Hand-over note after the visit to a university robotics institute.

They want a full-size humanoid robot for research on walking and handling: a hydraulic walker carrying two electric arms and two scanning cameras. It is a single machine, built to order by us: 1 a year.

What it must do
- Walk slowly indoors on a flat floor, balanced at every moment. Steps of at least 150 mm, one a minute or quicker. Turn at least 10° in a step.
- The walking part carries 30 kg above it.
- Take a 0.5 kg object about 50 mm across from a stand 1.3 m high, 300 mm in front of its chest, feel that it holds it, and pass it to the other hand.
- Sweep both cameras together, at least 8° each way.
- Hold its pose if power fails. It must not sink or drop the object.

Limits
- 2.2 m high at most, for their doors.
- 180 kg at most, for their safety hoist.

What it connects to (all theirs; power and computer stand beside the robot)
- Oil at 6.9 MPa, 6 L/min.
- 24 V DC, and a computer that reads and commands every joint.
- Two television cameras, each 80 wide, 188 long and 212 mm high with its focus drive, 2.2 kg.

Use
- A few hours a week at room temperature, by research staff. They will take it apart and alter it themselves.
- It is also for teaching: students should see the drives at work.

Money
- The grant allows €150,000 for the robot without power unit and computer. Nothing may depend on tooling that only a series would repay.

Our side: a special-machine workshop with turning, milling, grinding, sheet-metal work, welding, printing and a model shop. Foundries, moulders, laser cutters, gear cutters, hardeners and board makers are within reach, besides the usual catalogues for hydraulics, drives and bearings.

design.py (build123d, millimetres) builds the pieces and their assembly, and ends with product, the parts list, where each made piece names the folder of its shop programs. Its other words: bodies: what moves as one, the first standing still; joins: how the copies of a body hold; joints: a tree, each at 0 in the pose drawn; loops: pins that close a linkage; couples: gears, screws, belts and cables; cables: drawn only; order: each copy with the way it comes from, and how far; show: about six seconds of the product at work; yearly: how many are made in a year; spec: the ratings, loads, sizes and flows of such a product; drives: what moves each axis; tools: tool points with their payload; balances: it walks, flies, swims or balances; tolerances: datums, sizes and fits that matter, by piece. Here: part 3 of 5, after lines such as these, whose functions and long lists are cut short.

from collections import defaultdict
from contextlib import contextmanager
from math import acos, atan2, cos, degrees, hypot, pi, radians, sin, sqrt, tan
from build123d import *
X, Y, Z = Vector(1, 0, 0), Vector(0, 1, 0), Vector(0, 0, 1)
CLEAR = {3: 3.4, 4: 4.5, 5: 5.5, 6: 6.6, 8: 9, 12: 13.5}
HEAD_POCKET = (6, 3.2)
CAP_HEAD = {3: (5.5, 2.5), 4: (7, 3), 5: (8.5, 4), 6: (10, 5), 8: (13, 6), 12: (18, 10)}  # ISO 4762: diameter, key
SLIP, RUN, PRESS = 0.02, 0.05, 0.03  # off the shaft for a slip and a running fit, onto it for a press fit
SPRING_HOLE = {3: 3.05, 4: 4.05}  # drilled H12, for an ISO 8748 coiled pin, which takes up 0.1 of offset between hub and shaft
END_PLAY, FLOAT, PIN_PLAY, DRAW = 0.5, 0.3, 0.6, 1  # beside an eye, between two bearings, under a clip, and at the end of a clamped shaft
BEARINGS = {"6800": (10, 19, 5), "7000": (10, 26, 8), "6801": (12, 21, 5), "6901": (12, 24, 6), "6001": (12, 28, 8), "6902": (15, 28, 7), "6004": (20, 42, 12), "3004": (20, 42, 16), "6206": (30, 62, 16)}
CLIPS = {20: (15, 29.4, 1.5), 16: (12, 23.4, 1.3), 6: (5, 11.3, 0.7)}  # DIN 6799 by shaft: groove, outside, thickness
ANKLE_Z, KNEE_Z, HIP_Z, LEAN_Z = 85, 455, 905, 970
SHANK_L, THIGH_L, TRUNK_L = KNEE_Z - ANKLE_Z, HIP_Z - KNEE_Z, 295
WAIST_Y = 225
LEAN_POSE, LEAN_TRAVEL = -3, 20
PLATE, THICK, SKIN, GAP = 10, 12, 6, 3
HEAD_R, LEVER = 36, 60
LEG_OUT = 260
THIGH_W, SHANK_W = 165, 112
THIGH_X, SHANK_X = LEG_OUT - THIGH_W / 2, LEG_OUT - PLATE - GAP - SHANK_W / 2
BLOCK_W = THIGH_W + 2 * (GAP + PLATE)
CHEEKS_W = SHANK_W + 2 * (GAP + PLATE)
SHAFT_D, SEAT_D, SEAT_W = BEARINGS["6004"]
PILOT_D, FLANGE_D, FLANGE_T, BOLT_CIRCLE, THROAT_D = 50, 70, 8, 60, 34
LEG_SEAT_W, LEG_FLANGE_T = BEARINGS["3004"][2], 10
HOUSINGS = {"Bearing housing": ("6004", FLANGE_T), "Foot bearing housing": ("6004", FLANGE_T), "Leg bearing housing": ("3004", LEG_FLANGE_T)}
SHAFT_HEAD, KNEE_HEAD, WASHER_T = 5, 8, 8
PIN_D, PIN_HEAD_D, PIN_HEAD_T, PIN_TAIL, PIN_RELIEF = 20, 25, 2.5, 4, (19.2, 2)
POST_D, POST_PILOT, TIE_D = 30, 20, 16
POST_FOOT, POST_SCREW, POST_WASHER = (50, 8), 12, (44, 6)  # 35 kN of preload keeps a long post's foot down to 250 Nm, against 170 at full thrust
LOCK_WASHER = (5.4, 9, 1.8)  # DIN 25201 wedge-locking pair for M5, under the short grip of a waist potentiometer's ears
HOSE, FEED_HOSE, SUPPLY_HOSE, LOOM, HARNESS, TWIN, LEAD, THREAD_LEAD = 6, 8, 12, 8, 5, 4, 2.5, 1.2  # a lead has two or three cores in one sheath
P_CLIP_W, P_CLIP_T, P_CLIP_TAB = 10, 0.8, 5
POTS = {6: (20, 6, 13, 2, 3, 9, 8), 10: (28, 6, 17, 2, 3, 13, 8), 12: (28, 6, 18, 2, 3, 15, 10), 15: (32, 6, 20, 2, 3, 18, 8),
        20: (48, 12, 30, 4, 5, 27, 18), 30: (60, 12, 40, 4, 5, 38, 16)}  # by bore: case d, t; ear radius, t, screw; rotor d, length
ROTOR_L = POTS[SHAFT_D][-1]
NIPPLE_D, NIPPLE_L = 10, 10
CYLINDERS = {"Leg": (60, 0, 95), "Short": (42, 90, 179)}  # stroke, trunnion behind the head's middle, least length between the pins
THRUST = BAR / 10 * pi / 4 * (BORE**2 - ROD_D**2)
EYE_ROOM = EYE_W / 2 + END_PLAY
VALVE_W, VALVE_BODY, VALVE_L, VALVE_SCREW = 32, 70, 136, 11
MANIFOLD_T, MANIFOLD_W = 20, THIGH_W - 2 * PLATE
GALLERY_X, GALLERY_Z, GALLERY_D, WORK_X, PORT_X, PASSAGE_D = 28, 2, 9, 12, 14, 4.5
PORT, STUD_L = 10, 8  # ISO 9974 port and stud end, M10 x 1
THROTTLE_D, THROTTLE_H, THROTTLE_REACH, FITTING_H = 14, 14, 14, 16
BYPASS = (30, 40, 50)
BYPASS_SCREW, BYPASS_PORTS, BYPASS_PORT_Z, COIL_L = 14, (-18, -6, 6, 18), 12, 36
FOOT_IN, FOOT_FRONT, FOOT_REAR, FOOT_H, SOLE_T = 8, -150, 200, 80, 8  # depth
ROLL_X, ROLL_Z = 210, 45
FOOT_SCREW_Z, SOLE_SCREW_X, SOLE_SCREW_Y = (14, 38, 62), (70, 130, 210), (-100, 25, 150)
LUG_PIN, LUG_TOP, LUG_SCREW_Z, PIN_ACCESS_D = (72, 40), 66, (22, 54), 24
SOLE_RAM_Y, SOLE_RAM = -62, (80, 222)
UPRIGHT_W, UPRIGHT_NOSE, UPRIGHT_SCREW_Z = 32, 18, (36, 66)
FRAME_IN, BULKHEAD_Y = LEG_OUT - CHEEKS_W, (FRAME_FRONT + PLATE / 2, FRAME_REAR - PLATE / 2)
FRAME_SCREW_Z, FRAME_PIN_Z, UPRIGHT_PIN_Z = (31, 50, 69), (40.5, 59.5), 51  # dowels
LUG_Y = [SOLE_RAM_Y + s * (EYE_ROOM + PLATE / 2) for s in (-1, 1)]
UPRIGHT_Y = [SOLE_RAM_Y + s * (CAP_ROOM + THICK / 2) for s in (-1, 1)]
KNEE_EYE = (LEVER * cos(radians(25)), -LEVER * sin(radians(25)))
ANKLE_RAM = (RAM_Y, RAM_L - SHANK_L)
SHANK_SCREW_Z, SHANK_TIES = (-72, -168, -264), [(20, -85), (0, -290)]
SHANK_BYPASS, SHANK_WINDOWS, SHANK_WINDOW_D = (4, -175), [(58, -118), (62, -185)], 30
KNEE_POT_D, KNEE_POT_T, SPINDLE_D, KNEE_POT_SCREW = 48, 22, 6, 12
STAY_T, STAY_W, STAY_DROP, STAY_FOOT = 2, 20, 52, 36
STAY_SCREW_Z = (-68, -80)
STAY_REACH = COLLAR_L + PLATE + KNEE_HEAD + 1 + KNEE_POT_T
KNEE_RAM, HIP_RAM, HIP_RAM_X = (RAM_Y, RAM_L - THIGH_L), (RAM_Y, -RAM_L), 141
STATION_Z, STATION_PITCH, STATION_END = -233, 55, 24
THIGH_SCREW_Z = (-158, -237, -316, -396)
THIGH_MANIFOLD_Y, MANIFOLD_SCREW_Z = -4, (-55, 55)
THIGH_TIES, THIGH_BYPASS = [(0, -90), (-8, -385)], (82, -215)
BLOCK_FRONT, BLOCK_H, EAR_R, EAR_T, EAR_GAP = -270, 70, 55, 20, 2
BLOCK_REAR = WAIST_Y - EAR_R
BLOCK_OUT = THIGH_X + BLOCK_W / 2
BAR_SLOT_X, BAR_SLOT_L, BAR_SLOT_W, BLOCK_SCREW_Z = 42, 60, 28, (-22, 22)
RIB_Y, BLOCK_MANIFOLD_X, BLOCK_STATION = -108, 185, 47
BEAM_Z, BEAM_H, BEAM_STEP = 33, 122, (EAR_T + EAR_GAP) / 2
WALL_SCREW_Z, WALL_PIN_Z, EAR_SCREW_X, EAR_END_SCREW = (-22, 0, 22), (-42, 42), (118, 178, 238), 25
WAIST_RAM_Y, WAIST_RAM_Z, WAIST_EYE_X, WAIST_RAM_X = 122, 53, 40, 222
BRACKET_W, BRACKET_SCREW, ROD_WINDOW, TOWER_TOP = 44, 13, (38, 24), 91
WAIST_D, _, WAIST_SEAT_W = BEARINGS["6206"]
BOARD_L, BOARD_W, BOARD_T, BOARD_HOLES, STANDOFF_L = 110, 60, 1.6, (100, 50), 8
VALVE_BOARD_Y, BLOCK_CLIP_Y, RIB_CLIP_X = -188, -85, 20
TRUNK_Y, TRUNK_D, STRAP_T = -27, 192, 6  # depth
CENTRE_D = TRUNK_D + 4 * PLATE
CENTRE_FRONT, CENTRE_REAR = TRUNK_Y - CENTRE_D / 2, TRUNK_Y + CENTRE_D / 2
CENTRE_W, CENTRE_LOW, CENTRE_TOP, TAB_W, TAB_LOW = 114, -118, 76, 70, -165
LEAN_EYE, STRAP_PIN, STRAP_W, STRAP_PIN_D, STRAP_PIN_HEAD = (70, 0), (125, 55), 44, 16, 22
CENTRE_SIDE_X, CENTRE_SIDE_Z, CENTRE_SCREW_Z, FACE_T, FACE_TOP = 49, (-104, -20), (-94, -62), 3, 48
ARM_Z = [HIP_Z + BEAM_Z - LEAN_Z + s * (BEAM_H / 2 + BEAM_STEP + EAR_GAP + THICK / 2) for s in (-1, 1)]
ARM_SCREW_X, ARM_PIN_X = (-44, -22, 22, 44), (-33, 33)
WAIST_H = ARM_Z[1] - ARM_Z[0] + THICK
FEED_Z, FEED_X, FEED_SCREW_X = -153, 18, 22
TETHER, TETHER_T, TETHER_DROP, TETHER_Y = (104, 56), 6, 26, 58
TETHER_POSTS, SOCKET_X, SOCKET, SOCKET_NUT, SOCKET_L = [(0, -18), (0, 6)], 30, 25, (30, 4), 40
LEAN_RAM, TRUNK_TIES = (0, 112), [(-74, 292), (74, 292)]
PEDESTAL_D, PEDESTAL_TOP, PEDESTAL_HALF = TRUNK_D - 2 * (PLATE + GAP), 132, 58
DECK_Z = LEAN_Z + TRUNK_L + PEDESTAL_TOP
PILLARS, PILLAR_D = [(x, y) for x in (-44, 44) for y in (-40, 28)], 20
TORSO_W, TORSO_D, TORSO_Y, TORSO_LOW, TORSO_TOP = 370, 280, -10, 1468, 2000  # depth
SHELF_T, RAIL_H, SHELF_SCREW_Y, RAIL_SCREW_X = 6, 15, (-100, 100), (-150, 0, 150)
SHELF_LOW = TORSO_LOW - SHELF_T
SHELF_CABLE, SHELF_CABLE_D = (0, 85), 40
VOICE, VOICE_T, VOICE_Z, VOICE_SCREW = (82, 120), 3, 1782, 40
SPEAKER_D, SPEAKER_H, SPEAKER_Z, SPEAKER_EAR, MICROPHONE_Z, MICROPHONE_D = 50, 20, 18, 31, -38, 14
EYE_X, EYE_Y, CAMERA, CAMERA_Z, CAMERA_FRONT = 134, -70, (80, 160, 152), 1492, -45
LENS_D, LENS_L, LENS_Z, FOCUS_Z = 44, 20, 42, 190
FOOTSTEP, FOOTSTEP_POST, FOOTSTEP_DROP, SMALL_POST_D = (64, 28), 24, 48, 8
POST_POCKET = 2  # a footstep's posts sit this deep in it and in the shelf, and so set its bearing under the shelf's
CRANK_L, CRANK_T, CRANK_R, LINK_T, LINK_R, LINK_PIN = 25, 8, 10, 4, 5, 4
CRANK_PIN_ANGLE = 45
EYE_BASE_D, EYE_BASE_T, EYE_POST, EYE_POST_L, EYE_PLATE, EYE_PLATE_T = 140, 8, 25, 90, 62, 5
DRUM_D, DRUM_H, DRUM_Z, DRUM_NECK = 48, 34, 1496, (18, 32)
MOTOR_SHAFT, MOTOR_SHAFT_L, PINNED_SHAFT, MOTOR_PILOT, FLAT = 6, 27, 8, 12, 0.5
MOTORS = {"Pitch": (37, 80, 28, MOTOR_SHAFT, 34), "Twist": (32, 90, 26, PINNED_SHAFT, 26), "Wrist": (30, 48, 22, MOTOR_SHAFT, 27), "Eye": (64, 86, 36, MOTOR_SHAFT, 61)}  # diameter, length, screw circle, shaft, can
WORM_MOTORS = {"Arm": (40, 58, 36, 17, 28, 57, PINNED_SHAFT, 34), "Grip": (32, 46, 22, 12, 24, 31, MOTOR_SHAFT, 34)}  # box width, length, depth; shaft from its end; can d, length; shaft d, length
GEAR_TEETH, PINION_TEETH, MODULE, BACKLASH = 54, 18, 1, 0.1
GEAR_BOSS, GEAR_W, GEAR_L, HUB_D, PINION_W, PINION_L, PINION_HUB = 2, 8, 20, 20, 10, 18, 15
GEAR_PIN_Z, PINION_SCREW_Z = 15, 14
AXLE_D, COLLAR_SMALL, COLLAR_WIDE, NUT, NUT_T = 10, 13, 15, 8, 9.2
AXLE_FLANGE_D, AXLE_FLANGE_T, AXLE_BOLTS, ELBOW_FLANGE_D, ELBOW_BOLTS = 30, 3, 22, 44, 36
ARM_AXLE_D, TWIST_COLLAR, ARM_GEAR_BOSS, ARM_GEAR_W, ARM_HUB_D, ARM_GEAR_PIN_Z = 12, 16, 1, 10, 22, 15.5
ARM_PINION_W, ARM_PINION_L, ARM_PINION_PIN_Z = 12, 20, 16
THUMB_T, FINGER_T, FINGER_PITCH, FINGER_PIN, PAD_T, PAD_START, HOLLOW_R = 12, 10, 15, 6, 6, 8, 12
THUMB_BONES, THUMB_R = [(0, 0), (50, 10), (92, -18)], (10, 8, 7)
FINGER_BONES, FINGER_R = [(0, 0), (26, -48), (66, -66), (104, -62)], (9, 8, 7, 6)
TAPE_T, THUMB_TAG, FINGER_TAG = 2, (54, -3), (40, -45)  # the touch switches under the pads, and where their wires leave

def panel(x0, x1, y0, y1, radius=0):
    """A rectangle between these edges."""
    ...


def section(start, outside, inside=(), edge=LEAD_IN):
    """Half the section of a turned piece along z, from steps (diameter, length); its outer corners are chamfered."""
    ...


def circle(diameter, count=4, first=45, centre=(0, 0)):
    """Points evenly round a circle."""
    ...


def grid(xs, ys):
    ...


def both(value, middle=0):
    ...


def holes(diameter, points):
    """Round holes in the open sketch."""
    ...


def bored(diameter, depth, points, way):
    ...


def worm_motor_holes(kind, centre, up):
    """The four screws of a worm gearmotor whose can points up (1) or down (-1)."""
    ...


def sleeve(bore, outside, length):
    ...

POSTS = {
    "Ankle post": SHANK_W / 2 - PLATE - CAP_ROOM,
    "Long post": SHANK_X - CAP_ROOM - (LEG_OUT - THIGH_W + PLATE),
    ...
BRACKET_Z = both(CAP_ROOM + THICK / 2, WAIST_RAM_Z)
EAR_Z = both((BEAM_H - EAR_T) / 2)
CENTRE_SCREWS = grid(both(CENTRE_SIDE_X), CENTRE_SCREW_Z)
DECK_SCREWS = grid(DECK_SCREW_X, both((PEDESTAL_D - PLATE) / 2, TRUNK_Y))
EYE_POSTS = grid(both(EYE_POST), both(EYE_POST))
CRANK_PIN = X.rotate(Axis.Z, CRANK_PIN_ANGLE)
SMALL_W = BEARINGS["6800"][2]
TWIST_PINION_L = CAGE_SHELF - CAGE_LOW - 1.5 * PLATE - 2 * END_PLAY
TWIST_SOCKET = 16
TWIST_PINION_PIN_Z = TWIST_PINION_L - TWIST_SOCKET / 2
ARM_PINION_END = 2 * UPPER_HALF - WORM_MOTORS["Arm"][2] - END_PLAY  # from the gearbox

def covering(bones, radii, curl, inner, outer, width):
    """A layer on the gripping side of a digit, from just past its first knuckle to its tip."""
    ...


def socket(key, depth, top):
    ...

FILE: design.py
def make_valve():
    """It stands on its port face (P, A, B, T from -x to +x), with a solenoid and a hand button at each end."""
    with BuildPart() as part:
        Box(VALVE_BODY, VALVE_W, VALVE_W, align=(Align.CENTER, Align.CENTER, Align.MIN))
        with Locations((0, 0, VALVE_W / 2)):
            Box(VALVE_L - 4, VALVE_W - 2, VALVE_W - 2)
            Cylinder(7, VALVE_L, rotation=(0, 90, 0))
        bored(CLEAR[5], VALVE_W, grid([0], both(VALVE_SCREW)), Z)
        bored(PASSAGE_D, 8, grid(both(GALLERY_X) + both(WORK_X), [0]), Z)
    return part.part


def make_bypass_valve():
    """It stands on z = 0 with its coil toward -x; both lines go in and out by the nipples on +y."""
    high, wide, long = BYPASS
    with BuildPart() as part:
        Box(long, wide, high, align=(Align.CENTER, Align.CENTER, Align.MIN))
        with Locations((-(long + COIL_L) / 2, 0, high / 2)):
            Cylinder(high / 2 - 1, COIL_L, rotation=(0, 90, 0))
        with Locations(*[(x, wide / 2, BYPASS_PORT_Z) for x in BYPASS_PORTS]):
            Cylinder(NIPPLE_D / 2 - 1, NIPPLE_L, rotation=(90, 0, 0))
        bored(5, 12, grid(both(BYPASS_SCREW), [0]), Z)
    return part.part


def make_throttle():
    with BuildPart() as part:
        revolve(section(-STUD_L, [(PORT, STUD_L), (THROTTLE_D, THROTTLE_H - 3), (7, 3)], edge=0))
        with Locations((THROTTLE_REACH / 2, 0, THROTTLE_H / 2 - 1)):
            Cylinder(4, THROTTLE_REACH, rotation=(0, 90, 0))
        bored(PASSAGE_D, STUD_L + 5, [(0, 0, -STUD_L)], Z)
    return part.part


def make_hose_nipple():
    with BuildPart() as part:
        revolve(section(-STUD_L, [(PORT, STUD_L + FITTING_H)], [(5, STUD_L + FITTING_H)], 0))
        extrude(Face(Wire.make_polygon(circle(16, 6, 0))), 5, dir=Z)
        bored(5, 5, [(0, 0)], Z)
    return part.part


def make_port_plug():
    with BuildPart() as part:
        revolve(section(-STUD_L, [(PORT, STUD_L), (14, 3)], edge=0))
        socket(5, 5, 3)
    return part.part


SOCKET_NECK = TETHER_T + SOCKET_NUT[1] + 1


def make_tether_socket():
    with BuildPart() as part:
        revolve(section(-SOCKET_NECK, [(SOCKET, SOCKET_NECK), (32, 3), (29, 25), (18, SOCKET_L - 28)], edge=0))
    return part.part


def make_pot_case(bore):
    """A hollow-shaft potentiometer, with two ears on the x axis."""
    diameter, thickness, ear, ear_t, screw, rotor, _ = POTS[bore]
    with BuildPart() as part:
        with BuildSketch():
            SlotCenterToCenter(2 * ear, CAP_HEAD[screw][0] + 1)
            holes(CLEAR[screw], grid(both(ear), [0]))
        extrude(amount=ear_t)
        revolve(section(0, [(diameter, thickness)], edge=0))
        bored(rotor + 0.2, thickness, [(0, 0)], Z)
    return part.part


def make_pot_rotor(bore):
    """The smallest has a flat in its bore, for the grip motor's shaft."""
    with BuildPart() as part:
        add(sleeve(bore, *POTS[bore][-2:]))
        if bore == MOTOR_SHAFT:
            extrude(panel(bore / 2 - FLAT, bore / 2 + FLAT, *both(bore / 3)), POTS[bore][-1], dir=Z)
    return part.part


def make_knee_pot():
    with BuildPart() as part:
        revolve(section(0, [(KNEE_POT_D, KNEE_POT_T)]))
        bored(SPINDLE_D + 0.1, 12, [(0, 0)], Z)
        bored(3, 8, [(x, 0, KNEE_POT_T) for x in both(KNEE_POT_SCREW)], -Z)
    return part.part


def make_knee_pot_spindle():
    with BuildPart() as part:
        revolve(section(-KNEE_HEAD - 3, [(SPINDLE_D - SLIP, KNEE_HEAD + 14)]))
    return part.part


def make_gearmotor(kind):
    """Its face is at z = 0 and its shaft points to +z."""
    diameter, length, screws, shaft_d, can_d = MOTORS[kind]
    with BuildPart() as part:
        revolve(section(-length, [(can_d, 0.6 * length), (diameter, 0.4 * length), (MOTOR_PILOT, 3)]))
        bored(shaft_d + 0.1, 15, [(0, 0, 3)], -Z)
        bored(3, 10, circle(screws, 2, 0), -Z)
    return part.part


def make_output_shaft(diameter, length, pin_at=None):
    """A gearmotor's shaft, with a cross hole along x or a flat toward +x."""
    with BuildPart() as part:
        revolve(section(-11.5, [(diameter - SLIP, length + 11.5)], edge=0.3))
        if pin_at:
            bored(SPRING_HOLE[3], diameter, [(-diameter / 2, 0, pin_at)], X)
        else:
            extrude(Pos(0, 0, 4) * panel(diameter / 2 - FLAT, diameter, -diameter, diameter), length, dir=Z, mode=Mode.SUBTRACT)
    return part.part


def make_twist_motor_shaft(): return make_output_shaft(PINNED_SHAFT, PLATE + END_PLAY + TWIST_SOCKET, PLATE + END_PLAY + TWIST_SOCKET / 2)
def make_arm_motor_shaft(): return make_output_shaft(*WORM_MOTORS["Arm"][-2:], ARM_PINION_END - ARM_PINION_PIN_Z)


def make_worm_motor(kind):
    """It stands on its back, its shaft along +z and its can toward +y."""
    width, length, depth, end, can_d, can_l, shaft_d, _ = WORM_MOTORS[kind]
    with BuildPart() as part:
        extrude(panel(*both(width / 2), -end, length - end, 3), depth, dir=Z)
        with Locations((0, length - end + can_l / 2, max(depth / 2, can_d / 2 + 0.5))):
            Cylinder(can_d / 2, can_l, rotation=(90, 0, 0))
        bored(shaft_d + 0.1, 12, [(0, 0, depth)], -Z)
        bored(4 if kind == "Arm" else 3, 10, worm_motor_holes(kind, (0, 0), 1), Z)
    return part.part


CAMERA_SCREWS = circle(AXLE_BOLTS, 3, CRANK_PIN_ANGLE)


def make_camera():
    """A vidicon camera on its spindle's axis, with the lens barrel, the focus motor and the two runs of its belt."""
    wide, deep, high = CAMERA
    with BuildPart() as part:
        extrude(panel(*both(wide / 2), CAMERA_FRONT, CAMERA_FRONT + deep, 4), high, dir=Z)
        with Locations((0, CAMERA_FRONT - LENS_L / 2, LENS_Z)):
            Cylinder(LENS_D / 2 + 3, LENS_L, rotation=(90, 0, 0))
        with Locations((0, CAMERA_FRONT + 24, (high + FOCUS_Z + 14) / 2)):
            Box(LENS_D - 6, 48, FOCUS_Z + 14 - high)
        with Locations(*[(x, CAMERA_FRONT - 6, (LENS_Z + FOCUS_Z) / 2) for x in both(LENS_D / 2 + 1)]):
            Box(2, 6, FOCUS_Z - LENS_Z)
        bored(3, 8, CAMERA_SCREWS, Z)
    return part.part


def make_camera_disc():
    with BuildPart() as part:
        revolve(section(0, [(LENS_D - 0.2, 8)], edge=1))
    return part.part


def make_loudspeaker():
    with BuildPart() as part:
        with BuildSketch():
            SlotCenterToCenter(2 * SPEAKER_EAR, 8)
            holes(CLEAR[3], grid(both(SPEAKER_EAR), [0]))
        extrude(amount=2)
        revolve(section(0, [(SPEAKER_D, 6), (SPEAKER_D - 18, SPEAKER_H - 6)], edge=1))
    return part.part


def make_microphone():
    with BuildPart() as part:
        revolve(section(-VOICE_T - 3, [(MICROPHONE_D, VOICE_T + 3), (18, 30)]))
    return part.part


def make_touch_switch(): return covering(FINGER_BONES, FINGER_R, 1, 0, TAPE_T, FINGER_T)
def make_thumb_switch(): return covering(THUMB_BONES, THUMB_R, -1, 0, TAPE_T, THUMB_T)


# Putting it together: each call places copies on a body, and adds them to the order of assembly

PLACES, PLACE, BODIES, BODY = defaultdict(list), {}, defaultdict(list), {}
ORDER, JOINS, JOINTS, LOOPS, COUPLES, DRIVES, TOOLS, CABLES = [[]], [], [], [], [], [], [], []
SIDES = {1: "left", -1: "right"}
ARMS_CLEAR = 20  # the hands hang beside the trunk link: an arm swings out or forward this far before it, or the trunk, runs through a whole range


class Link:
    """A body's frame. Limbs are laid out for the left side, and mirrored if side is -1."""

    def __init__(self, name, place=Location(), side=1, shift=Vector()):
        self.name, self.place, self.side, self.shift = name, place, side, shift

    def sub(self, name, place=Location()):
        return Link(name, self.place * place, self.side, self.shift)

    def at(self, *point):
        x, y, z = (self.place * Pos(Vector(*point))).position
        return Vector(self.side * x, y, z) + self.shift

    def way(self, direction):
        return self.at(direction) - self.at(0, 0, 0)

    def put(self, piece, at, z=Z, x=None, flip="y"):
        """Places a copy. On the mirrored side it is turned over about its own plane of symmetry, to which flip is square."""
        x = x or (Y if abs(z.X) > 0.9 else X)
        x, z = (self.way(v) * (self.side if flip == axis else 1) for v, axis in ((x, "x"), (z, "z")))
        PLACES[piece].append(Plane(self.at(at), x_dir=x, z_dir=z).location)
        name = f"{piece}-{len(PLACES[piece])}"
        PLACE[name], BODY[name] = PLACES[piece][-1], self.name
        BODIES[self.name].append(name)
        return name

    def step(self, names, come, travel=600):
        ORDER[-1].append({"put": list(names), "from": self.way(come), "travel": travel})

    def fit(self, piece, at, z=Z, x=None, come=None, flip="y", travel=600):
        """Places a copy, which comes in along its own z unless another way is given."""
        name = self.put(piece, at, z, x, flip)
        self.step([name], come or z, travel)
        return name

    def plate(self, piece, at, z, come=None, x=None):
        return self.fit(piece, at, z, x, come, "z")

    def screws(self, piece, points, out, travel=600):
        # Screws in metal also get medium thread-locker, and those in acrylic go in dry
        names = [self.put(piece, point, out) for point in points]
        self.step(names, out, travel)
        return names

    @contextmanager
    def bench(self, name, come, travel=800):
        """What is placed inside is built aside, and then comes in as one."""
        ORDER.append([])
        yield
        steps, name = ORDER.pop(), f"{self.name} {name}"
        ORDER[-1].append({"group": name, "steps": steps})
        self.step(["@" + name], come, travel)

    def hinge(self, name, moves, at, axis, travel=None, after=None):
        # Of the hinges without a range only motors and worms turn all round; the others swing as far as their linkage leads them
        JOINTS.append({"name": name, "type": "hinge", "on": self.name, "moves": moves.name, "at": self.at(at), "axis": self.way(axis) * self.side,
                       **({"range": travel} if travel else {}), **({"after": after} if after else {})})

    def loop(self, other, at, axis):
        LOOPS.append({"between": [self.name, other.name], "at": self.at(at), "axis": self.way(axis)})


def on_x(x, points): return [(x, y, z) for y, z in points]
def on_y(y, points): return [(x, y, z) for x, z in points]
def on_z(z, points): return [(x, y, z) for x, y in points]
def turned(direction, axis, angle): return direction.rotate(Axis((0, 0, 0), axis), angle)
def spot(copy, *point): return (PLACE[copy] * Pos(Vector(*point))).position
def heading(copy, direction): return spot(copy, direction) - spot(copy, 0, 0, 0)
def frame(copy): return Link(BODY[copy], PLACE[copy])
def latest(piece, back=0): return f"{piece}-{len(PLACES[piece]) - back}"


def bearing(size, outer, inner, floor, out, housing, join="press"):
    """Presses a bearing down to the floor of its seat; in acrylic it is bonded."""
    names = [link.put(f"Bearing {size} {ring}", link_point(link, outer, floor), link_way(link, outer, out)) for link, ring in ((outer, "outer"), (inner, "inner"))]
    outer.step(names, out)
    JOINS.append([names[0], housing, join])
    return names[1]


def link_point(link, other, point):
    """A point of the other frame, in this one."""
    x, y, z = other.at(point) - link.shift
    return (link.place.inverse() * Pos(link.side * x, y, z)).position


def link_way(link, other, direction):
    return link_point(link, other, direction) - link_point(link, other, (0, 0, 0))


POT = {}


def pot(name, bore, case, rotor, face, out, ears, sunk_by=0, screw="Cap screw M3x8", locked=False):
    """Screws a hollow-shaft potentiometer to a face; its rotor turns with the other body."""
    _, _, ear, ear_t, *_ = POTS[bore]
    face = Vector(face)
    POT[name] = case.put(f"Potentiometer {bore}", face, out, ears)
    ring = case.sub(rotor.name).put(f"Potentiometer {bore} rotor", face - out * sunk_by, out, ears)
    case.step([POT[name], ring], out)
    seats = [face + out * ear_t + ears * ear * s for s in (-1, 1)]
    if locked:
        case.screws("Lock washer M5", seats, out)
    case.screws(screw, [point + out * LOCK_WASHER[2] * locked for point in seats], out)
    return ring


def housed_bearing(link, other, face, out, sensed=None, piece="Bearing housing"):
    """A housing on a plate's face with its flange toward out; a potentiometer may share two of its screws."""
    face, across = Vector(face), out.cross(Z)
    size, flange = HOUSINGS[piece]
    width = BEARINGS[size][2]
    short, long = ("Cap screw M5x16", "Cap screw M5x20") if flange == FLANGE_T else ("Cap screw M5x20", "Cap screw M5x25")
    with link.bench(f"{piece.lower()} {len(PLACES[piece]) + 1}", out, 600):
        bearing(size, link, other, face + out * (width - PLATE), -out, link.fit(piece, face, out, across))
    bolts = [turned(across, out, 45 + 90 * k) for k in range(4)]
    link.screws(short, [face + out * flange + bolt * BOLT_CIRCLE / 2 for bolt in bolts[::2 if sensed else 1]], out)
    if sensed:
        pot(sensed, SHAFT_D, link, other, face + out * flange, out, bolts[1], PLATE + flange - width, long)


def leg_bearing(link, other, face, out, sensed=None):
    housed_bearing(link, other, face, out, sensed, "Leg bearing housing")


def pressed(link, piece, at, out, into, x=None, come=None):
    name = link.fit(piece, at, out, x, come)
    JOINS.extend([name, other, "press"] for other in into)
    return name


REAMED_TOGETHER = []


def dowels(link, size, length, points, out, plates):
    """Locates one plate on another, once they are screwed together; the dowels end flush at these points."""
    pair = sorted(plate.rpartition("-")[0] for plate in plates)
    REAMED_TOGETHER.extend([pair] * (pair not in REAMED_TOGETHER))
    names = [link.put(f"Dowel {size}x{length}", Vector(point) - out * length, out) for point in points]
    link.step(names, out)
    JOINS.extend([name, plate, "press"] for name in names for plate in plates)


def end_screw(link, face, out, washer="End washer"):
    link.fit(washer, Vector(face) + out * WASHER_T / 2, out)
    link.screws("Sunk screw M8x20", [Vector(face) + out * WASHER_T], out)


def axle(link, piece, head, way, grip, x=None, washer="End washer"):
    """A shaft that goes in along way until its head bears, and the washer and screw at its end."""
    name = link.fit(piece, head, way, x, -way)
    end_screw(link, Vector(head) + way * grip, way, washer)
    return name


def pivot(link, piece, head, way, grip, clip_from, size=PIN_D, tight_in=None):
    name = link.fit(piece, head, way, come=-way)
    JOINS.extend([[name, tight_in, "press"]] * bool(tight_in))
    link.fit(f"Clip {CLIPS[size][0]}", Vector(head) + way * (grip + PIN_PLAY + 0.05), way, -clip_from, clip_from)


def post(link, piece, face, inward):
    pressed(link, "Trunnion bush", Vector(face) + inward * POSTS[piece], -inward, [link.fit(piece, face, inward)], come=inward)
    outside = Vector(face) - inward * PLATE
    if POSTS[piece] > POST_D:
        link.fit("Post washer", outside, -inward)
        link.screws("Cap screw M12x25", [outside - inward * POST_WASHER[1]], -inward)
    else:
        end_screw(link, outside, -inward)


def lined(link, piece, at, z, pivot_at, come):
    """A plate that is slid over a trunnion, with the bush that is pressed into it."""
    with link.bench(f"{piece.lower()} {len(PLACES[piece]) + 1}", come, 600):
        pressed(link, "Trunnion bush", Vector(pivot_at) - come * THICK / 2, come, [link.plate(piece, at, z)], come=-come)


RAM = {}


def ram(name, kind, base, mover, trunnion, eye, ports, arm, come=None, speed=10):
    """The cylinder of a joint: its barrel swings on base and its eye is pinned to mover. arm is its shortest lever."""
    trunnion, eye = Vector(trunnion), Vector(eye)
    way = (eye - trunnion).normalized()
    axis = ports.cross(way).normalized()
    barrel, rod = base.sub(name + " barrel"), base.sub(name + " rod")
    parts = [barrel.put(f"{kind} cylinder", trunnion, way, axis, "x"), rod.put(f"{kind} cylinder rod", eye, way, axis, "x")]
    base.step(parts, come or axis)
    stroke, _, least = CYLINDERS[kind]
    out = (eye - trunnion).length - least
    base.hinge(name + " trunnion", barrel, trunnion, axis)
    JOINTS.append({"name": name + " stroke", "type": "slide", "on": barrel.name, "moves": rod.name, "at": base.at(trunnion), "axis": base.way(way), "range": [-out, stroke - out]})
    rod.loop(mover, eye, axis)
    # The brake is the trapped oil: without power the poppets of the joint's valve, and of its bypass, close on their seats
    DRIVES.append({"joint": name, "by": parts, "rated": round(0.9 * THRUST * arm / 1000), "peak": round(THRUST * arm / 1000), "speed": speed, "brake": True})
    RAM[name] = parts[0]


VALVE, THROTTLES, BYPASS_OF, NIPPLES = {}, {}, {}, {}


def valves(link, piece, at, z, along, stations, ends, spigots=None):
    """A manifold with a valve and two throttle-checks for each joint. Stations and ends are measured along its galleries."""
    across, at = along.cross(z), Vector(at)
    link.fit(piece, at, z, across, flip="x")
    for name, station in stations.items():
        middle = at + along * station
        VALVE[name] = link.fit("Solenoid valve", middle + z * MANIFOLD_T / 2, z, across)
        link.screws("Cap screw M5x40", [middle + z * (MANIFOLD_T / 2 + VALVE_W) + along * y for y in both(VALVE_SCREW)], z)
        THROTTLES[name] = [link.fit("Throttle check", middle + across * s * PORT_X - z * MANIFOLD_T / 2, -z, spigots or across * s) for s in (-1, 1)]
    for end, fitting in ends.items():
        NIPPLES[link.name, end > 0] = link.screws(fitting, [at + along * end + across * x + z * GALLERY_Z for x in both(GALLERY_X)], along * (end / abs(end)))


def bypass(name, link, face, at):
    BYPASS_OF[name] = link.fit("Bypass valve", (face, *at), -X, Z, flip="x")
    link.screws("Cap screw M5x20", on_x(face + PLATE, grid([at[0]], both(BYPASS_SCREW, at[1]))), X)


def circuit_board(link, piece, face, out, along, flip, spacer="Board spacer", height=STANDOFF_L, screw="Cap screw M3x16"):
    corners = [Vector(face) + along * x + out.cross(along) * y for x, y in grid(both(BOARD_HOLES[0] / 2), both(BOARD_HOLES[1] / 2))]
    link.screws(spacer, corners, out)
    name = link.fit(piece, Vector(face) + out * height, out, along, flip=flip)
    link.screws(screw, [corner + out * (height + BOARD_T) for corner in corners], out)
    return name


P_CLIPS = {}


def p_clip(name, link, diameter, at, out, toward):
    """Grips a loom where its moving loop begins, so that no pull reaches the plug on the board."""
    P_CLIPS[name] = link.fit(f"P-clip {diameter}", at, out, toward)
    link.screws("Cap screw M4x10", [Vector(at) + out * 2 * P_CLIP_T], out)


def build_shank(shank, thigh, foot_frame, side):
    inner, outer = both(SHANK_W / 2 - PLATE, SHANK_X)
    ankle = -SHANK_L
    with shank.bench("box", Z):
        shank.plate("Shank side", (outer + PLATE / 2, 0, 0), X)
        leg_bearing(shank, thigh, (outer, 0, 0), -X)
        leg_bearing(shank, foot_frame, (outer, 0, ankle), -X, f"{side} ankle")
        post(shank, "Ankle post", (outer, *ANKLE_RAM), -X)
        shank.screws("Shank tie", on_x(outer, SHANK_TIES), -X)
        shank.screws("Cap screw M6x20", on_x(outer + PLATE, SHANK_TIES), X)
        bypass(f"{side} ankle", shank, outer, SHANK_BYPASS)
        ram(f"{side} ankle", "Leg", shank, foot_frame, (SHANK_X, *ANKLE_RAM), (SHANK_X, LEVER, ankle), Y, 53, -X)
        shank.sub(thigh.name).fit("Knee sleeve", (SHANK_X + SHANK_W / 2 - LEG_SEAT_W, 0, 0), -X)
        shank.sub(foot_frame.name).fit("Ankle sleeve", (SHANK_X + SHANK_W / 2 - LEG_SEAT_W - ROTOR_L, 0, ankle), -X)
        with shank.bench("inner side", -X):
            shank.plate("Shank side", (inner - PLATE / 2, 0, 0), X)
            shank.fit("Grommet 30", (inner - PLATE / 2, *SHANK_WINDOWS[0]), -X)
            leg_bearing(shank, thigh, (inner, 0, 0), X)
            leg_bearing(shank, foot_frame, (inner, 0, ankle), X)
            post(shank, "Ankle post", (inner, *ANKLE_RAM), X)
        shank.screws("Cap screw M6x20", on_x(inner - PLATE, SHANK_TIES), -X)
        shank.fit("Shank face", (SHANK_X, SKIN / 2 - HEAD_R, 0), -Y, flip="x")
        shank.screws("Sunk screw M4x16", on_y(-HEAD_R, grid((inner - PLATE / 2, outer + PLATE / 2), SHANK_SCREW_Z)), -Y)


def build_foot(foot, foot_frame, side):
    inner, outer = FRAME_IN + PLATE, LEG_OUT - PLATE
    walls, cheeks = [], {}
    with foot_frame.bench("box", -Z):
        for y, s in zip(BULKHEAD_Y, (-1, 1)):
            with foot_frame.bench("front wall" if s < 0 else "rear wall", Y * s):
                walls.append(foot_frame.plate("Foot bulkhead", (0, y, 0), -Y))
                pressed(foot_frame, "Bush", (ROLL_X, y + s * PLATE / 2, ROLL_Z), Y * s, walls[-1:])
                foot_frame.fit("Sole shaft", (ROLL_X, y - s * PLATE / 2, ROLL_Z), Y * s, come=Y * -s)
        for x, s in ((inner, -1), (outer, 1)):
            with foot_frame.bench("outer cheek" if s > 0 else "inner cheek", X * s):
                cheeks[s] = foot_frame.plate("Foot cheek", (x + s * PLATE / 2, 0, 0), X)
                pressed(foot_frame, "Bush", (x, 0, ANKLE_Z), X * -s, [cheeks[s]])
            foot_frame.screws("Cap screw M6x20", on_x(x + s * PLATE, grid(BULKHEAD_Y, FRAME_SCREW_Z)), X * s)
            for y, wall in zip(BULKHEAD_Y, walls):
                dowels(foot_frame, 4, 20, on_x(x + s * PLATE, grid([y], FRAME_PIN_Z)), X * s, [cheeks[s], wall])
        with foot_frame.bench("cylinder", -X):
            ram(f"{side} sole", "Short", foot_frame, foot, (SOLE_RAM[0], SOLE_RAM_Y, SOLE_RAM[1]), (LUG_PIN[0], SOLE_RAM_Y, LUG_PIN[1]), -X, 130, speed=5)
            for y, s in zip(UPRIGHT_Y, (-1, 1)):
                lined(foot_frame, "Foot upright", (0, y, 0), -Y, (SOLE_RAM[0], y, SOLE_RAM[1]), Y * s)
        foot_frame.screws("Cap screw M6x40", on_x(FRAME_IN - UPRIGHT_W, grid(UPRIGHT_Y, UPRIGHT_SCREW_Z)), -X)
        for y, back in zip(UPRIGHT_Y, (1, 0)):
            dowels(foot_frame, 6, 40, [(FRAME_IN - UPRIGHT_W, y, UPRIGHT_PIN_Z)], -X, [latest("Foot upright", back), cheeks[-1]])
    axle(foot_frame, "Ankle shaft", (LEG_OUT, 0, ANKLE_Z), -X, CHEEKS_W)
    pivot(foot_frame, "Ankle pin", (LEG_OUT, LEVER, ANKLE_Z), -X, CHEEKS_W, Y, tight_in=cheeks[1])
    foot_frame.fit("Rotor sleeve", (ROLL_X, FOOT_FRONT + SEAT_W, ROLL_Z), Y, come=-Y)

    with foot.bench("pan", -Z):
        foot.plate(f"{side.title()} foot side", (FOOT_IN + PLATE / 2, 0, 0), X)
        lugs = [foot.plate("Foot lug", (0, y, 0), -Y, X) for y in LUG_Y]
        foot.screws("Sunk screw M6x20", on_x(FOOT_IN, grid(LUG_Y, LUG_SCREW_Z)), -X)
        foot.plate("Sole", (0, 0, SOLE_T / 2), Z, X)
        foot.screws("Cap screw M4x20", on_x(FOOT_IN, grid(SOLE_SCREW_Y, [SOLE_T / 2])), -X)
    pivot(foot, "Sole pin", (LUG_PIN[0], LUG_Y[0] - PLATE / 2, LUG_PIN[1]), Y, 2 * (EYE_ROOM + PLATE), Z, tight_in=lugs[0])
    for y, s in ((FOOT_FRONT, -1), (FOOT_REAR, 1)):
        with foot.bench("toe" if s < 0 else "heel", Y * s):
            foot.plate("Foot end", (0, y - s * PLATE / 2, 0), -Y)
            housed_bearing(foot, foot_frame, (ROLL_X, y - s * PLATE, ROLL_Z), Y * -s, f"{side} sole" * (s > 0), "Foot bearing housing")
        foot.screws("Cap screw M5x20", on_y(y, grid([FOOT_IN + PLATE / 2], FOOT_SCREW_Z)), Y * s)
        foot.screws("Cap screw M4x20", on_y(y, grid(SOLE_SCREW_X, [SOLE_T / 2])), Y * s)
        end_screw(foot_frame, (ROLL_X, y, ROLL_Z), Y * s, "Sole washer")

def build_thigh(thigh, block, shank, side):
    inner, outer = both(THIGH_W / 2 - PLATE, THIGH_X)
    knee = -THIGH_L
    fixings = THIGH_TIES + [(THIGH_MANIFOLD_Y, STATION_Z + z) for z in MANIFOLD_SCREW_Z]
    with thigh.bench("box", Z):
        plate = thigh.plate("Thigh side", (outer + PLATE / 2, 0, 0), X)
        leg_bearing(thigh, block, (outer, 0, 0), -X, f"{side} hip")
        pressed(thigh, "Bush", (outer, 0, knee), -X, [plate])
        post(thigh, "Knee post", (outer, *KNEE_RAM), -X)
        post(thigh, "Hip outer post", (outer, *HIP_RAM), -X)
        bypass(f"{side} hip", thigh, outer, THIGH_BYPASS)
        thigh.screws("Thigh tie", on_x(outer, THIGH_TIES), -X)
        with thigh.bench("valves", -X):
            stations = {f"{side} sole": STATION_PITCH, f"{side} ankle": 0, f"{side} knee": -STATION_PITCH}
            valves(thigh, "Thigh manifold", (THIGH_X, THIGH_MANIFOLD_Y, STATION_Z), Y, Z, stations, dict(zip(both(STATION_PITCH + STATION_END), ("Port plug", "Hose nipple"))))
        thigh.screws("Cap screw M6x20", on_x(outer + PLATE, fixings), X)
        ram(f"{side} knee", "Leg", thigh, shank, (SHANK_X, *KNEE_RAM), (SHANK_X, KNEE_EYE[0], knee + KNEE_EYE[1]), Y, 49, -X)
        ram(f"{side} hip", "Leg", thigh, block, (HIP_RAM_X, *HIP_RAM), (HIP_RAM_X, LEVER, 0), Y, 49, -X)
        thigh.sub(block.name).fit("Hip sleeve", (LEG_OUT - LEG_SEAT_W - ROTOR_L, 0, 0), -X)
        with thigh.bench("inner side", -X):
            plate = thigh.plate("Thigh side", (inner - PLATE / 2, 0, 0), X)
            leg_bearing(thigh, block, (inner, 0, 0), X)
            knee_bush = pressed(thigh, "Knee bush", (inner, 0, knee), X, [plate])
            pressed(thigh, "Knee collar", (inner, 0, knee), X, [knee_bush])  # it carries nothing, and is shut in between thigh and shank
            post(thigh, "Long post", (inner, *KNEE_RAM), X)
            post(thigh, "Hip inner post", (inner, *HIP_RAM), X)
        thigh.screws("Cap screw M6x20", on_x(inner - PLATE, fixings), -X)
        thigh.fit("Thigh face", (THIGH_X, SKIN / 2 - HEAD_R, 0), -Y, flip="x")
        thigh.screws("Sunk screw M4x16", on_y(-HEAD_R, grid((inner - PLATE / 2, outer + PLATE / 2), THIGH_SCREW_Z)), -Y)

    head = inner - PLATE
    axle(thigh, "Knee shaft", (head, 0, knee), X, THIGH_W, -Y)
    shank_in, shank_out = both(SHANK_W / 2, SHANK_X)
    pivot(shank, "Knee pin", (shank_out, *KNEE_EYE), -X, SHANK_W, Y, tight_in=latest("Shank side", 1))
    face = (head - KNEE_HEAD - 1, 0, 0)
    POT[f"{side} knee"] = shank.put("Knee potentiometer", face, -X, Z)
    shank.step([POT[f"{side} knee"], shank.sub(thigh.name).put("Knee potentiometer spindle", face, -X)], -X)
    thigh.screws("Set screw M4x10", [(head - KNEE_HEAD / 2, -SPINDLE_D / 2 - 10, knee)], -Y)
    shank.fit("Knee stay", (shank_in, 0, 0), -X, Z)
    shank.screws("Cap screw M4x12", on_x(shank_in - STAY_T, grid([0], STAY_SCREW_Z)), -X)
    shank.screws("Cap screw M3x8", on_x(shank_in - STAY_REACH - STAY_T, grid([0], both(KNEE_POT_SCREW))), -X)


BOARDS = {}


def build_block(block, centre, side):
    inner, outer = both(BLOCK_W / 2 - PLATE, THIGH_X)
    beam = BEAM_Z + block.side * BEAM_STEP
    fixings = grid([RIB_Y], BLOCK_SCREW_Z) + [(BLOCK_REAR - THICK / 2, BEAM_Z + z) for z in WALL_SCREW_Z]
    wall = block.plate("Block wall", (THIGH_X, BLOCK_REAR - THICK / 2, beam), Y * -block.side)
    for z, s in zip(EAR_Z, (-1, 1)):
        middle = Vector(0, WAIST_Y, beam + z)
        with block.bench("upper ear" if s > 0 else "lower ear", Y):
            ear = block.fit("Waist ear", middle, Z * s)
            floor = middle + Z * s * (EAR_T / 2 - WAIST_SEAT_W)
            bearing("6206", block, centre, floor, Z * s, ear)
            if s == block.side:
                block.sub(centre.name).fit("Waist ring", floor, Z * -s)
            else:
                pot(f"{side} waist", WAIST_D, block, centre, middle - Z * s * EAR_T / 2, Z * -s, X, EAR_T - WAIST_SEAT_W, "Cap screw M5x20", locked=True)
    block.screws("Cap screw M8x25", on_y(BLOCK_REAR - THICK, grid(EAR_SCREW_X, [beam + z for z in EAR_Z])), -Y)
    block.plate("Beam end", (BLOCK_OUT + THICK / 2, WAIST_Y, beam), X)
    block.screws("Cap screw M8x25", on_x(BLOCK_OUT + THICK, grid(both(EAR_END_SCREW, WAIST_Y), [beam + z for z in EAR_Z])), X)
    plates = {1: block.plate("Block side", (outer + PLATE / 2, 0, 0), X, -Y)}
    pressed(block, "Bush", (outer, 0, 0), -X, [plates[1]])
    with block.bench("valves", -X):
        stations = {f"{side} waist": BLOCK_STATION, f"{side} hip": -BLOCK_STATION}
        valves(block, "Block manifold", (BLOCK_MANIFOLD_X, RIB_Y - (PLATE + MANIFOLD_W) / 2, 0), X, Z, stations, dict.fromkeys(both(BLOCK_STATION + STATION_END), "Hose nipple"))
        block.plate("Block rib", (THIGH_X, RIB_Y, 0), -Y, Y)
        block.fit("Grommet 30", (THIGH_X - BAR_SLOT_X, RIB_Y, 0), Y)
        block.screws("Cap screw M6x20", on_y(RIB_Y + PLATE / 2, grid([BLOCK_MANIFOLD_X], BLOCK_SCREW_Z)), Y)
    with block.bench("cylinder", -X):
        trunnion = Vector(WAIST_RAM_X, WAIST_RAM_Y, WAIST_RAM_Z)
        ram(f"{side} waist", "Short", block, centre, trunnion, (WAIST_EYE_X, WAIST_RAM_Y, WAIST_RAM_Z), -Y, 100)
        for z, s in zip(BRACKET_Z, (-1, 1)):
            lined(block, "Waist bracket", (WAIST_RAM_X, WAIST_RAM_Y, z), Z, (WAIST_RAM_X, WAIST_RAM_Y, z), Z * s)
    block.screws("Cap screw M6x20", on_x(BLOCK_OUT, fixings + grid(both(BRACKET_SCREW, WAIST_RAM_Y), BRACKET_Z)), X)
    with block.bench("inner side", -X):
        plates[-1] = block.plate("Block side", (inner - PLATE / 2, 0, 0), X)
        pressed(block, "Bush", (inner, 0, 0), X, [plates[-1]])
        BOARDS[f"{side} valves"] = circuit_board(block, "Valve board", (inner, VALVE_BOARD_Y, 0), X, Y, "y")
    block.screws("Cap screw M6x20", on_x(inner - PLATE, fixings), -X)
    for s, plate in plates.items():
        dowels(block, 6, 20, [(THIGH_X + s * BLOCK_W / 2, BLOCK_REAR - THICK / 2, BEAM_Z + z) for z in WALL_PIN_Z], X * s, [plate, wall])
    block.fit("Hip bar", (THIGH_X, BLOCK_FRONT + PLATE / 2, 0), -Y)
    block.screws("Sunk screw M4x16", on_y(BLOCK_FRONT, grid((inner - PLATE / 2, outer + PLATE / 2), BLOCK_SCREW_Z)), -Y)
    p_clip(f"{side} valve tether", block, LOOM, (inner - PLATE / 2, BLOCK_CLIP_Y, -BLOCK_H / 2), -Z, -X)
    p_clip(f"{side} leg", block, HARNESS, (THIGH_X + RIB_CLIP_X, RIB_Y, -BLOCK_H / 2), -Z, Y)


LINKS = {}


def build_leg(centre, s):
    side = SIDES[s]
    block, thigh, shank, foot_frame, foot = links = [Link(f"{side} {name}", Pos(0, 0, z), s) for name, z in (("block", HIP_Z), ("thigh", HIP_Z), ("shank", KNEE_Z), ("foot frame", 0), ("foot", 0))]
    LINKS.update({link.name: link for link in links})
    Link(centre.name, side=s).hinge(f"{side} waist", block, (0, WAIST_Y, HIP_Z + BEAM_Z), Z, [0, 15])
    block.hinge(f"{side} hip", thigh, (THIGH_X, 0, 0), -X, [-25, 25])
    thigh.hinge(f"{side} knee", shank, (SHANK_X, 0, -THIGH_L), X, [0, 50])
    shank.hinge(f"{side} ankle", foot_frame, (SHANK_X, 0, -SHANK_L), -X, [-20, 20])
    foot_frame.hinge(f"{side} sole", foot, (ROLL_X, 0, ROLL_Z), -Y, [0, 15])
    with block.bench("and leg", X):
        build_block(block, centre, side)
        with thigh.bench("and below", -Z, 1000):
            build_shank(shank, thigh, foot_frame, side)
            build_foot(foot, foot_frame, side)
            build_thigh(thigh, block, shank, side)
        axle(block, "Hip shaft", (BLOCK_OUT, 0, 0), -X, BLOCK_W)
        pivot(block, "Hip pin", (BLOCK_OUT, LEVER, 0), -X, BLOCK_W, Z, tight_in=latest("Block side", 1))


def build_pelvis(centre, trunk):
    front, rear = CENTRE_FRONT + PLATE, CENTRE_REAR - PLATE
    feed_screws = grid(both(FEED_SCREW_X), [FEED_Z])
    wall = centre.plate("Centre rear", (0, rear + PLATE / 2, 0), -Y)
    housed_bearing(centre, trunk, (0, CENTRE_REAR, 0), Y)
    for z in ARM_Z:
        arm = centre.plate("Waist arm", (0, 0, z), Z, Y)
        centre.screws("Cap screw M6x20", on_y(rear, grid(ARM_SCREW_X, [z])), -Y)
        dowels(centre, 6, 20, on_y(rear, grid(ARM_PIN_X, [z])), -Y, [wall, arm])
    with centre.bench("feed", -Y):
        valves(centre, "Feed manifold", (0, TRUNK_Y, FEED_Z), Z, -X, {"lean": 0}, dict.fromkeys(both(TAB_W / 2), "Hose nipple"), X)
        NIPPLES["supply"] = centre.screws("Hose nipple", [(-s * FEED_X, TRUNK_Y + s * GALLERY_X, FEED_Z - MANIFOLD_T / 2) for s in (-1, 1)], -Z)
        low = FEED_Z - MANIFOLD_T / 2 - TETHER_DROP
        posts = [(x, TETHER_Y + y) for x, y in TETHER_POSTS]
        centre.screws("Tether spacer", on_z(low + TETHER_DROP, posts), -Z)
        with centre.bench("sockets", -Z):
            centre.plate("Tether plate", (0, TETHER_Y, low - TETHER_T / 2), Z)
            centre.screws("Tether socket", on_z(low - TETHER_T, grid(both(SOCKET_X), [TETHER_Y])), -Z)
            centre.screws("Tether nut", on_z(low, grid(both(SOCKET_X), [TETHER_Y])), Z)
        centre.screws("Cap screw M6x40", on_z(low - TETHER_T, posts), -Z)
    for x in both(CENTRE_SIDE_X):
        centre.plate("Centre side", (x, TRUNK_Y, 0), X, -Y)
    centre.screws("Cap screw M6x20", on_y(CENTRE_REAR, CENTRE_SCREWS + feed_screws), Y)
    centre.plate("Centre front", (0, front - PLATE / 2, 0), -Y)
    centre.screws("Sunk screw M6x20", on_y(CENTRE_FRONT, feed_screws), -Y)
    centre.plate("Centre face", (0, CENTRE_FRONT - FACE_T / 2, 0), -Y)
    centre.screws("Sunk screw M4x25", on_y(CENTRE_FRONT - FACE_T, CENTRE_SCREWS), -Y)
    housed_bearing(centre, trunk, (0, CENTRE_FRONT, 0), -Y, "lean")


def build_legs(centre):
    low, top = ARM_Z[0] + THICK / 2, ARM_Z[1] - THICK / 2
    centre.fit("Waist shim", (0, WAIST_Y, low), come=Y)
    for s in (-1, 1):
        build_leg(centre, s)
    centre.fit("Waist shim", (0, WAIST_Y, top), -Z, come=Y)
    centre.fit("Waist sleeve", (0, WAIST_Y, low + EAR_GAP + 2 * BEAM_STEP + WAIST_SEAT_W + POTS[WAIST_D][-1]), come=Y)
    axle(centre, "Waist shaft", (0, WAIST_Y, top + THICK), -Z, WAIST_H, washer="Waist washer")
    for s in (-1, 1):
        pivot(centre, "Waist pin", (s * WAIST_EYE_X, WAIST_RAM_Y, top + THICK), -Z, WAIST_H, Y, tight_in=latest("Waist arm"))


def build_trunk(centre, trunk, torso):
    front, rear = both(TRUNK_D / 2 - PLATE, TRUNK_Y)
    pedestal = torso.sub(torso.name, Pos(0, 0, LEAN_Z + TRUNK_L))
    strap = centre.sub("strap", Pos(STRAP_PIN[0], 0, STRAP_PIN[1]) * Rot(0, LEAN_POSE, 0))
    strap_y = CENTRE_FRONT + 1.5 * PLATE
    centre.hinge("lean", trunk, (0, TRUNK_Y, 0), Y, list(both(LEAN_TRAVEL, -LEAN_POSE)), {f"{side} shoulder roll": ARMS_CLEAR for side in SIDES.values()})
    trunk.hinge("pedestal", torso, (0, TRUNK_Y, TRUNK_L), Y)
    strap.sub(centre.name).hinge("strap", strap, (0, strap_y, 0), Y)
    strap.loop(torso, (0, strap_y, TRUNK_L), Y)
    with trunk.bench("link", Z):
        for y, s in ((rear, 1), (front, -1)):
            with trunk.bench("rear" if s > 0 else "front", Y * s):
                plate = trunk.fit("Trunk plate", (0, y + s * PLATE / 2, 0), Y * s, X * -s)
                pressed(trunk, "Lean bush", (0, y + s * PLATE, 0), Y * s, [plate])
                post(trunk, "Long post", (LEAN_RAM[0], y, LEAN_RAM[1]), Y * -s)
            if s > 0:
                trunk.screws("Trunk tie", on_y(y, TRUNK_TIES), -Y)
                trunk.fit("Lean sleeve", (0, y, 0), -Y)
                ram("lean", "Leg", trunk, centre, (LEAN_RAM[0], TRUNK_Y, LEAN_RAM[1]), link_point(trunk, centre, (LEAN_EYE[0], TRUNK_Y, LEAN_EYE[1])), X, 48, -Y)
            trunk.screws("Sunk screw M6x20", on_y(y + s * PLATE, TRUNK_TIES), Y * s)
    axle(trunk, "Lean shaft", (0, CENTRE_FRONT + PLATE - SEAT_W - ROTOR_L, 0), Y, CENTRE_D - 2 * PLATE + 2 * SEAT_W + ROTOR_L)
    pivot(centre, "Lean pin", (LEAN_EYE[0], CENTRE_FRONT, LEAN_EYE[1]), Y, CENTRE_D, Z, tight_in=latest("Centre front"))

    with pedestal.bench("pedestal", Z):
        for y, s in zip(both(PEDESTAL_D / 2 - PLATE, TRUNK_Y), (-1, 1)):
            with pedestal.bench("pedestal " + ("rear" if s > 0 else "front"), Y * s):
                pedestal.plate("Pedestal plate", (0, y + s * PLATE / 2, 0), -Y)
                housed_bearing(pedestal, trunk, (0, y, 0), Y * -s)
            if s < 0:
                pedestal.sub(trunk.name).fit("Pedestal sleeve", (0, y - PLATE + SEAT_W, 0), Y)
        with torso.bench("deck", Z):
            torso.fit("Pedestal deck", (0, 0, DECK_Z + PLATE / 2))
            torso.screws("Torso pillar", on_z(DECK_Z + PLATE, PILLARS), Z)
            torso.screws("Cap screw M6x20", on_z(DECK_Z, PILLARS), -Z)
        torso.screws("Sunk screw M6x20", on_z(DECK_Z + PLATE, DECK_SCREWS), Z)
    for s in (-1, 1):
        trunk.fit("Pedestal ring", (0, TRUNK_Y + s * PEDESTAL_D / 2, TRUNK_L), Y * s, come=Z - X)
    trunk.fit("Pedestal shaft", (0, front - PLATE, TRUNK_L), Y, come=-Y)
    trunk.screws("Set screw M6x12", [(0, y, TRUNK_L + SHAFT_D / 2 + 12) for y in (front - PLATE / 2, rear + PLATE / 2)], Z)
    strap.plate("Strap", (0, strap_y, 0), -Y, X)
    strap.sub(centre.name).fit("Strap washer", (0, CENTRE_FRONT + PLATE, 0), Y, come=X)
    pivot(strap.sub(centre.name), "Strap lower pin", (0, CENTRE_FRONT, 0), Y, PLATE + (PLATE + STRAP_T) / 2, X, STRAP_PIN_D)
    strap.sub(torso.name).fit("Strap spacer", (0, TRUNK_Y - PEDESTAL_D / 2, TRUNK_L), -Y, come=X)
    pivot(strap.sub(torso.name), "Strap upper pin", (0, strap_y - STRAP_T / 2, TRUNK_L), Y, (PLATE + STRAP_T) / 2 + 2 * PLATE + GAP, X, STRAP_PIN_D)


MOTOR = {}


def cross_pin(copy, height, size=3, length=HUB_D, through=(), come=1, along=X):
    """Pins a hub across its bore, with a hand pin press that bears on the hub's far side."""
    pressed(frame(copy), f"Spring pin {size}x{length}", Z * height - along * length / 2, along, [copy, *through], along.cross(Z), along * come)


def arm_gear_pin(copy, shaft_copy):
    cross_pin(copy, ARM_GEAR_PIN_Z, 4, ARM_HUB_D, [shaft_copy])


def motor(name, link, kind, face, out, screws_along, plate_t, gear):
    """A gearmotor behind a plate, and its pinion in mesh with the gear."""
    case = link.put(f"{kind} motor", Vector(face), out, screws_along)
    screw, sunk_by = ("Cap screw M3x12", HEAD_POCKET[1]) if kind == "Wrist" else ("Sunk screw M3x16", 0)
    pinion = ("Twist pinion", plate_t + END_PLAY + TWIST_PINION_L, TWIST_PINION_PIN_Z) if kind == "Twist" else ("Pinion", plate_t + 1, None)
    drive_pinion(name, case, 0, *pinion, gear, (screw, on_z(plate_t - sunk_by, circle(MOTORS[kind][2], 2, 0))), 1)


def drive_pinion(name, case, depth, piece, start, pin_at, gear, screws, screwed_from):
    """A motor's shaft and pinion, turned so that a gap meets the gear's tooth. The teeth begin at start, or end there if the hub is pinned; a pinned hub lies before them, one with a set screw beyond."""
    body = frame(case)
    toward = link_point(body, frame(gear), (0, 0, 0))
    toward = Vector(toward.X, toward.Y).normalized()
    phase = (-toward).get_signed_angle(link_way(body, frame(gear), X), Z)
    flat = turned(toward, Z, 90 - phase * GEAR_TEETH / PINION_TEETH)
    rotor = body.sub(name + " motor")
    spindle = rotor.put(case.rpartition("-")[0] + " shaft", (0, 0, depth), Z, flat)
    body.step([case, spindle], Z * -screwed_from)
    body.screws(*screws, Z * screwed_from)
    wheel = rotor.fit(piece, (0, 0, depth + start), -Z if pin_at else Z, flat, Z)
    if pin_at:
        cross_pin(wheel, pin_at, length=14, through=[spindle])
    else:
        rotor.screws("Set screw M4x5", [flat * (PINION_HUB / 2) + Z * (depth + start + PINION_SCREW_Z)], flat)
    body.hinge(rotor.name, rotor, (0, 0, depth), Z)
    MOTOR[name] = case, spindle, wheel, gear


def geared(name, rated, speed, joint=None):
    """Couples a motor's pinion to the joint that turns its gear, and rates the drive."""
    # Without power a worm locks pitch, roll and elbow, and the motor's own spring brake holds both twists and the wrist
    case, spindle, wheel, gear = MOTOR[name]
    hinge = next(j for j in JOINTS if j["name"] == (joint or name))
    sense = round(heading(case, Z).dot(hinge["axis"])) * (-1 if BODY[gear] == hinge["moves"] else 1)
    COUPLES.append({"follows": name + " motor", "drive": hinge["name"], "ratio": sense * GEAR_TEETH / PINION_TEETH, "between": [wheel, gear]})
    DRIVES.append({"joint": name, "by": [case, spindle], "rated": rated, "peak": round(1.6 * rated, 1), "speed": speed, "brake": True})


def build_eyes(torso):
    crank_z = SHELF_LOW - FOOTSTEP_DROP / 2
    bar_z = crank_z - (CRANK_T + LINK_T) / 2 - END_PLAY / 2
    eyes = {s: torso.sub(f"{SIDES[s]} eye" if s else "eye crank", Pos(s * EYE_X, EYE_Y, 0)) for s in (0, -1, 1)}
    bar, posts, spindles, cranks = torso.sub("eye bar"), grid(both(FOOTSTEP_POST), [0]), {}, {}
    shelf = torso.fit("Shelf", (0, 0, TORSO_LOW - SHELF_T / 2), -Z, -X)
    torso.fit("Grommet 40", (*SHELF_CABLE, TORSO_LOW - SHELF_T / 2))
    for s, eye in eyes.items():
        fixed = eye.sub(torso.name)
        bearing("6800", fixed, eye, (0, 0, SHELF_LOW + SMALL_W), -Z, shelf)
        fixed.hinge(eye.name if s else "eyes", eye, (0, 0, SHELF_LOW), Z, None if s else [-10, 10])
        if s:
            fixed.screws("Footstep post", on_z(SHELF_LOW + POST_POCKET, posts), -Z)
            fixed.screws("Cap screw M3x12", on_z(TORSO_LOW, posts), Z)
            with eye.bench("camera", Z):
                eye.step([eye.put("Camera", (0, 0, CAMERA_Z)), eye.put("Camera disc", (0, CAMERA_FRONT - LENS_L, CAMERA_Z + LENS_Z), -Y), eye.put("Camera disc", (0, CAMERA_FRONT, CAMERA_Z + FOCUS_Z), -Y)], Z)
                spindles[s] = eye.fit("Camera spindle", (0, 0, CAMERA_Z - AXLE_FLANGE_T), -Z, CRANK_PIN)
                eye.screws("Cap screw M3x10", on_z(CAMERA_Z - AXLE_FLANGE_T, CAMERA_SCREWS), -Z)
        else:
            top = TORSO_LOW + EYE_BASE_T
            fixed.fit("Eye base", (0, 0, top - EYE_BASE_T / 2))
            ring = pot("eyes", AXLE_D, fixed, eye, (0, 0, top), Z, X)
            fixed.screws("Eye post", on_z(top, EYE_POSTS), Z)
            fixed.screws("Cap screw M3x20", on_z(SHELF_LOW, EYE_POSTS), -Z)
            spindles[s] = eye.fit("Eye drum", (0, 0, SHELF_LOW))
            JOINS.append([ring, spindles[s], "glue"])
            top += EYE_POST_L + EYE_PLATE_T
            with fixed.bench("eye motor", Z):
                fixed.fit("Eye plate", (0, 0, top - EYE_PLATE_T / 2), -Z)
                MOTOR["eyes"] = [fixed.put("Eye motor", (0, 0, top), -Z), eye.put("Eye motor shaft", (0, 0, top), -Z)]
                fixed.step(MOTOR["eyes"], Z)
                fixed.screws("Sunk screw M3x12", on_z(top - EYE_PLATE_T, circle(MOTORS["Eye"][2], 2, 0)), -Z)
            fixed.screws("Cap screw M3x12", on_z(top, EYE_POSTS), Z)
            eye.screws("Set screw M4x5", [(MOTOR_SHAFT / 2 - FLAT + 5, 0, DRUM_Z + DRUM_H + DRUM_NECK[1] - 8)], X)
    for eye in eyes.values():
        eye.fit("Crank sleeve", (0, 0, SHELF_LOW), -Z)
    with bar.bench("and cranks", -Z):
        bar.fit("Eye bar", (0, EYE_Y - CRANK_L, bar_z))
        for s, eye in eyes.items():
            cranks[s] = eye.fit("Eye crank", (0, 0, crank_z))
            pressed(eye, "Link pin", (0, -CRANK_L, crank_z - CRANK_T / 2 - END_PLAY - LINK_T), Z, [cranks[s]], come=-Z)
    for s, eye in eyes.items():
        cross_pin(cranks[s], 0, through=[spindles[s]], along=CRANK_PIN)
        if s:
            fixed, low = eye.sub(torso.name), SHELF_LOW - FOOTSTEP_DROP
            eye.fit("Crank sleeve", (0, 0, low), come=-Z)
            with fixed.bench(f"{SIDES[s]} footstep", -Z):
                bearing("6800", fixed, eye, (0, 0, low - SMALL_W), Z, fixed.fit("Footstep", (0, 0, low - SHELF_T / 2)))
            fixed.screws("Cap screw M3x12", on_z(low - SHELF_T, posts), -Z)
            eye.screws("Lock nut M8", [(0, 0, low - SMALL_W)], -Z)
            bar.loop(eye, (s * EYE_X, EYE_Y - CRANK_L, bar_z), Z)
    eyes[0].hinge("eye bar", bar, (0, -CRANK_L, bar_z), Z)
    DRIVES.append({"joint": "eyes", "by": MOTOR["eyes"], "rated": 1, "peak": 2, "speed": 20})
    LINKS.update({eye.name: eye for eye in eyes.values()})
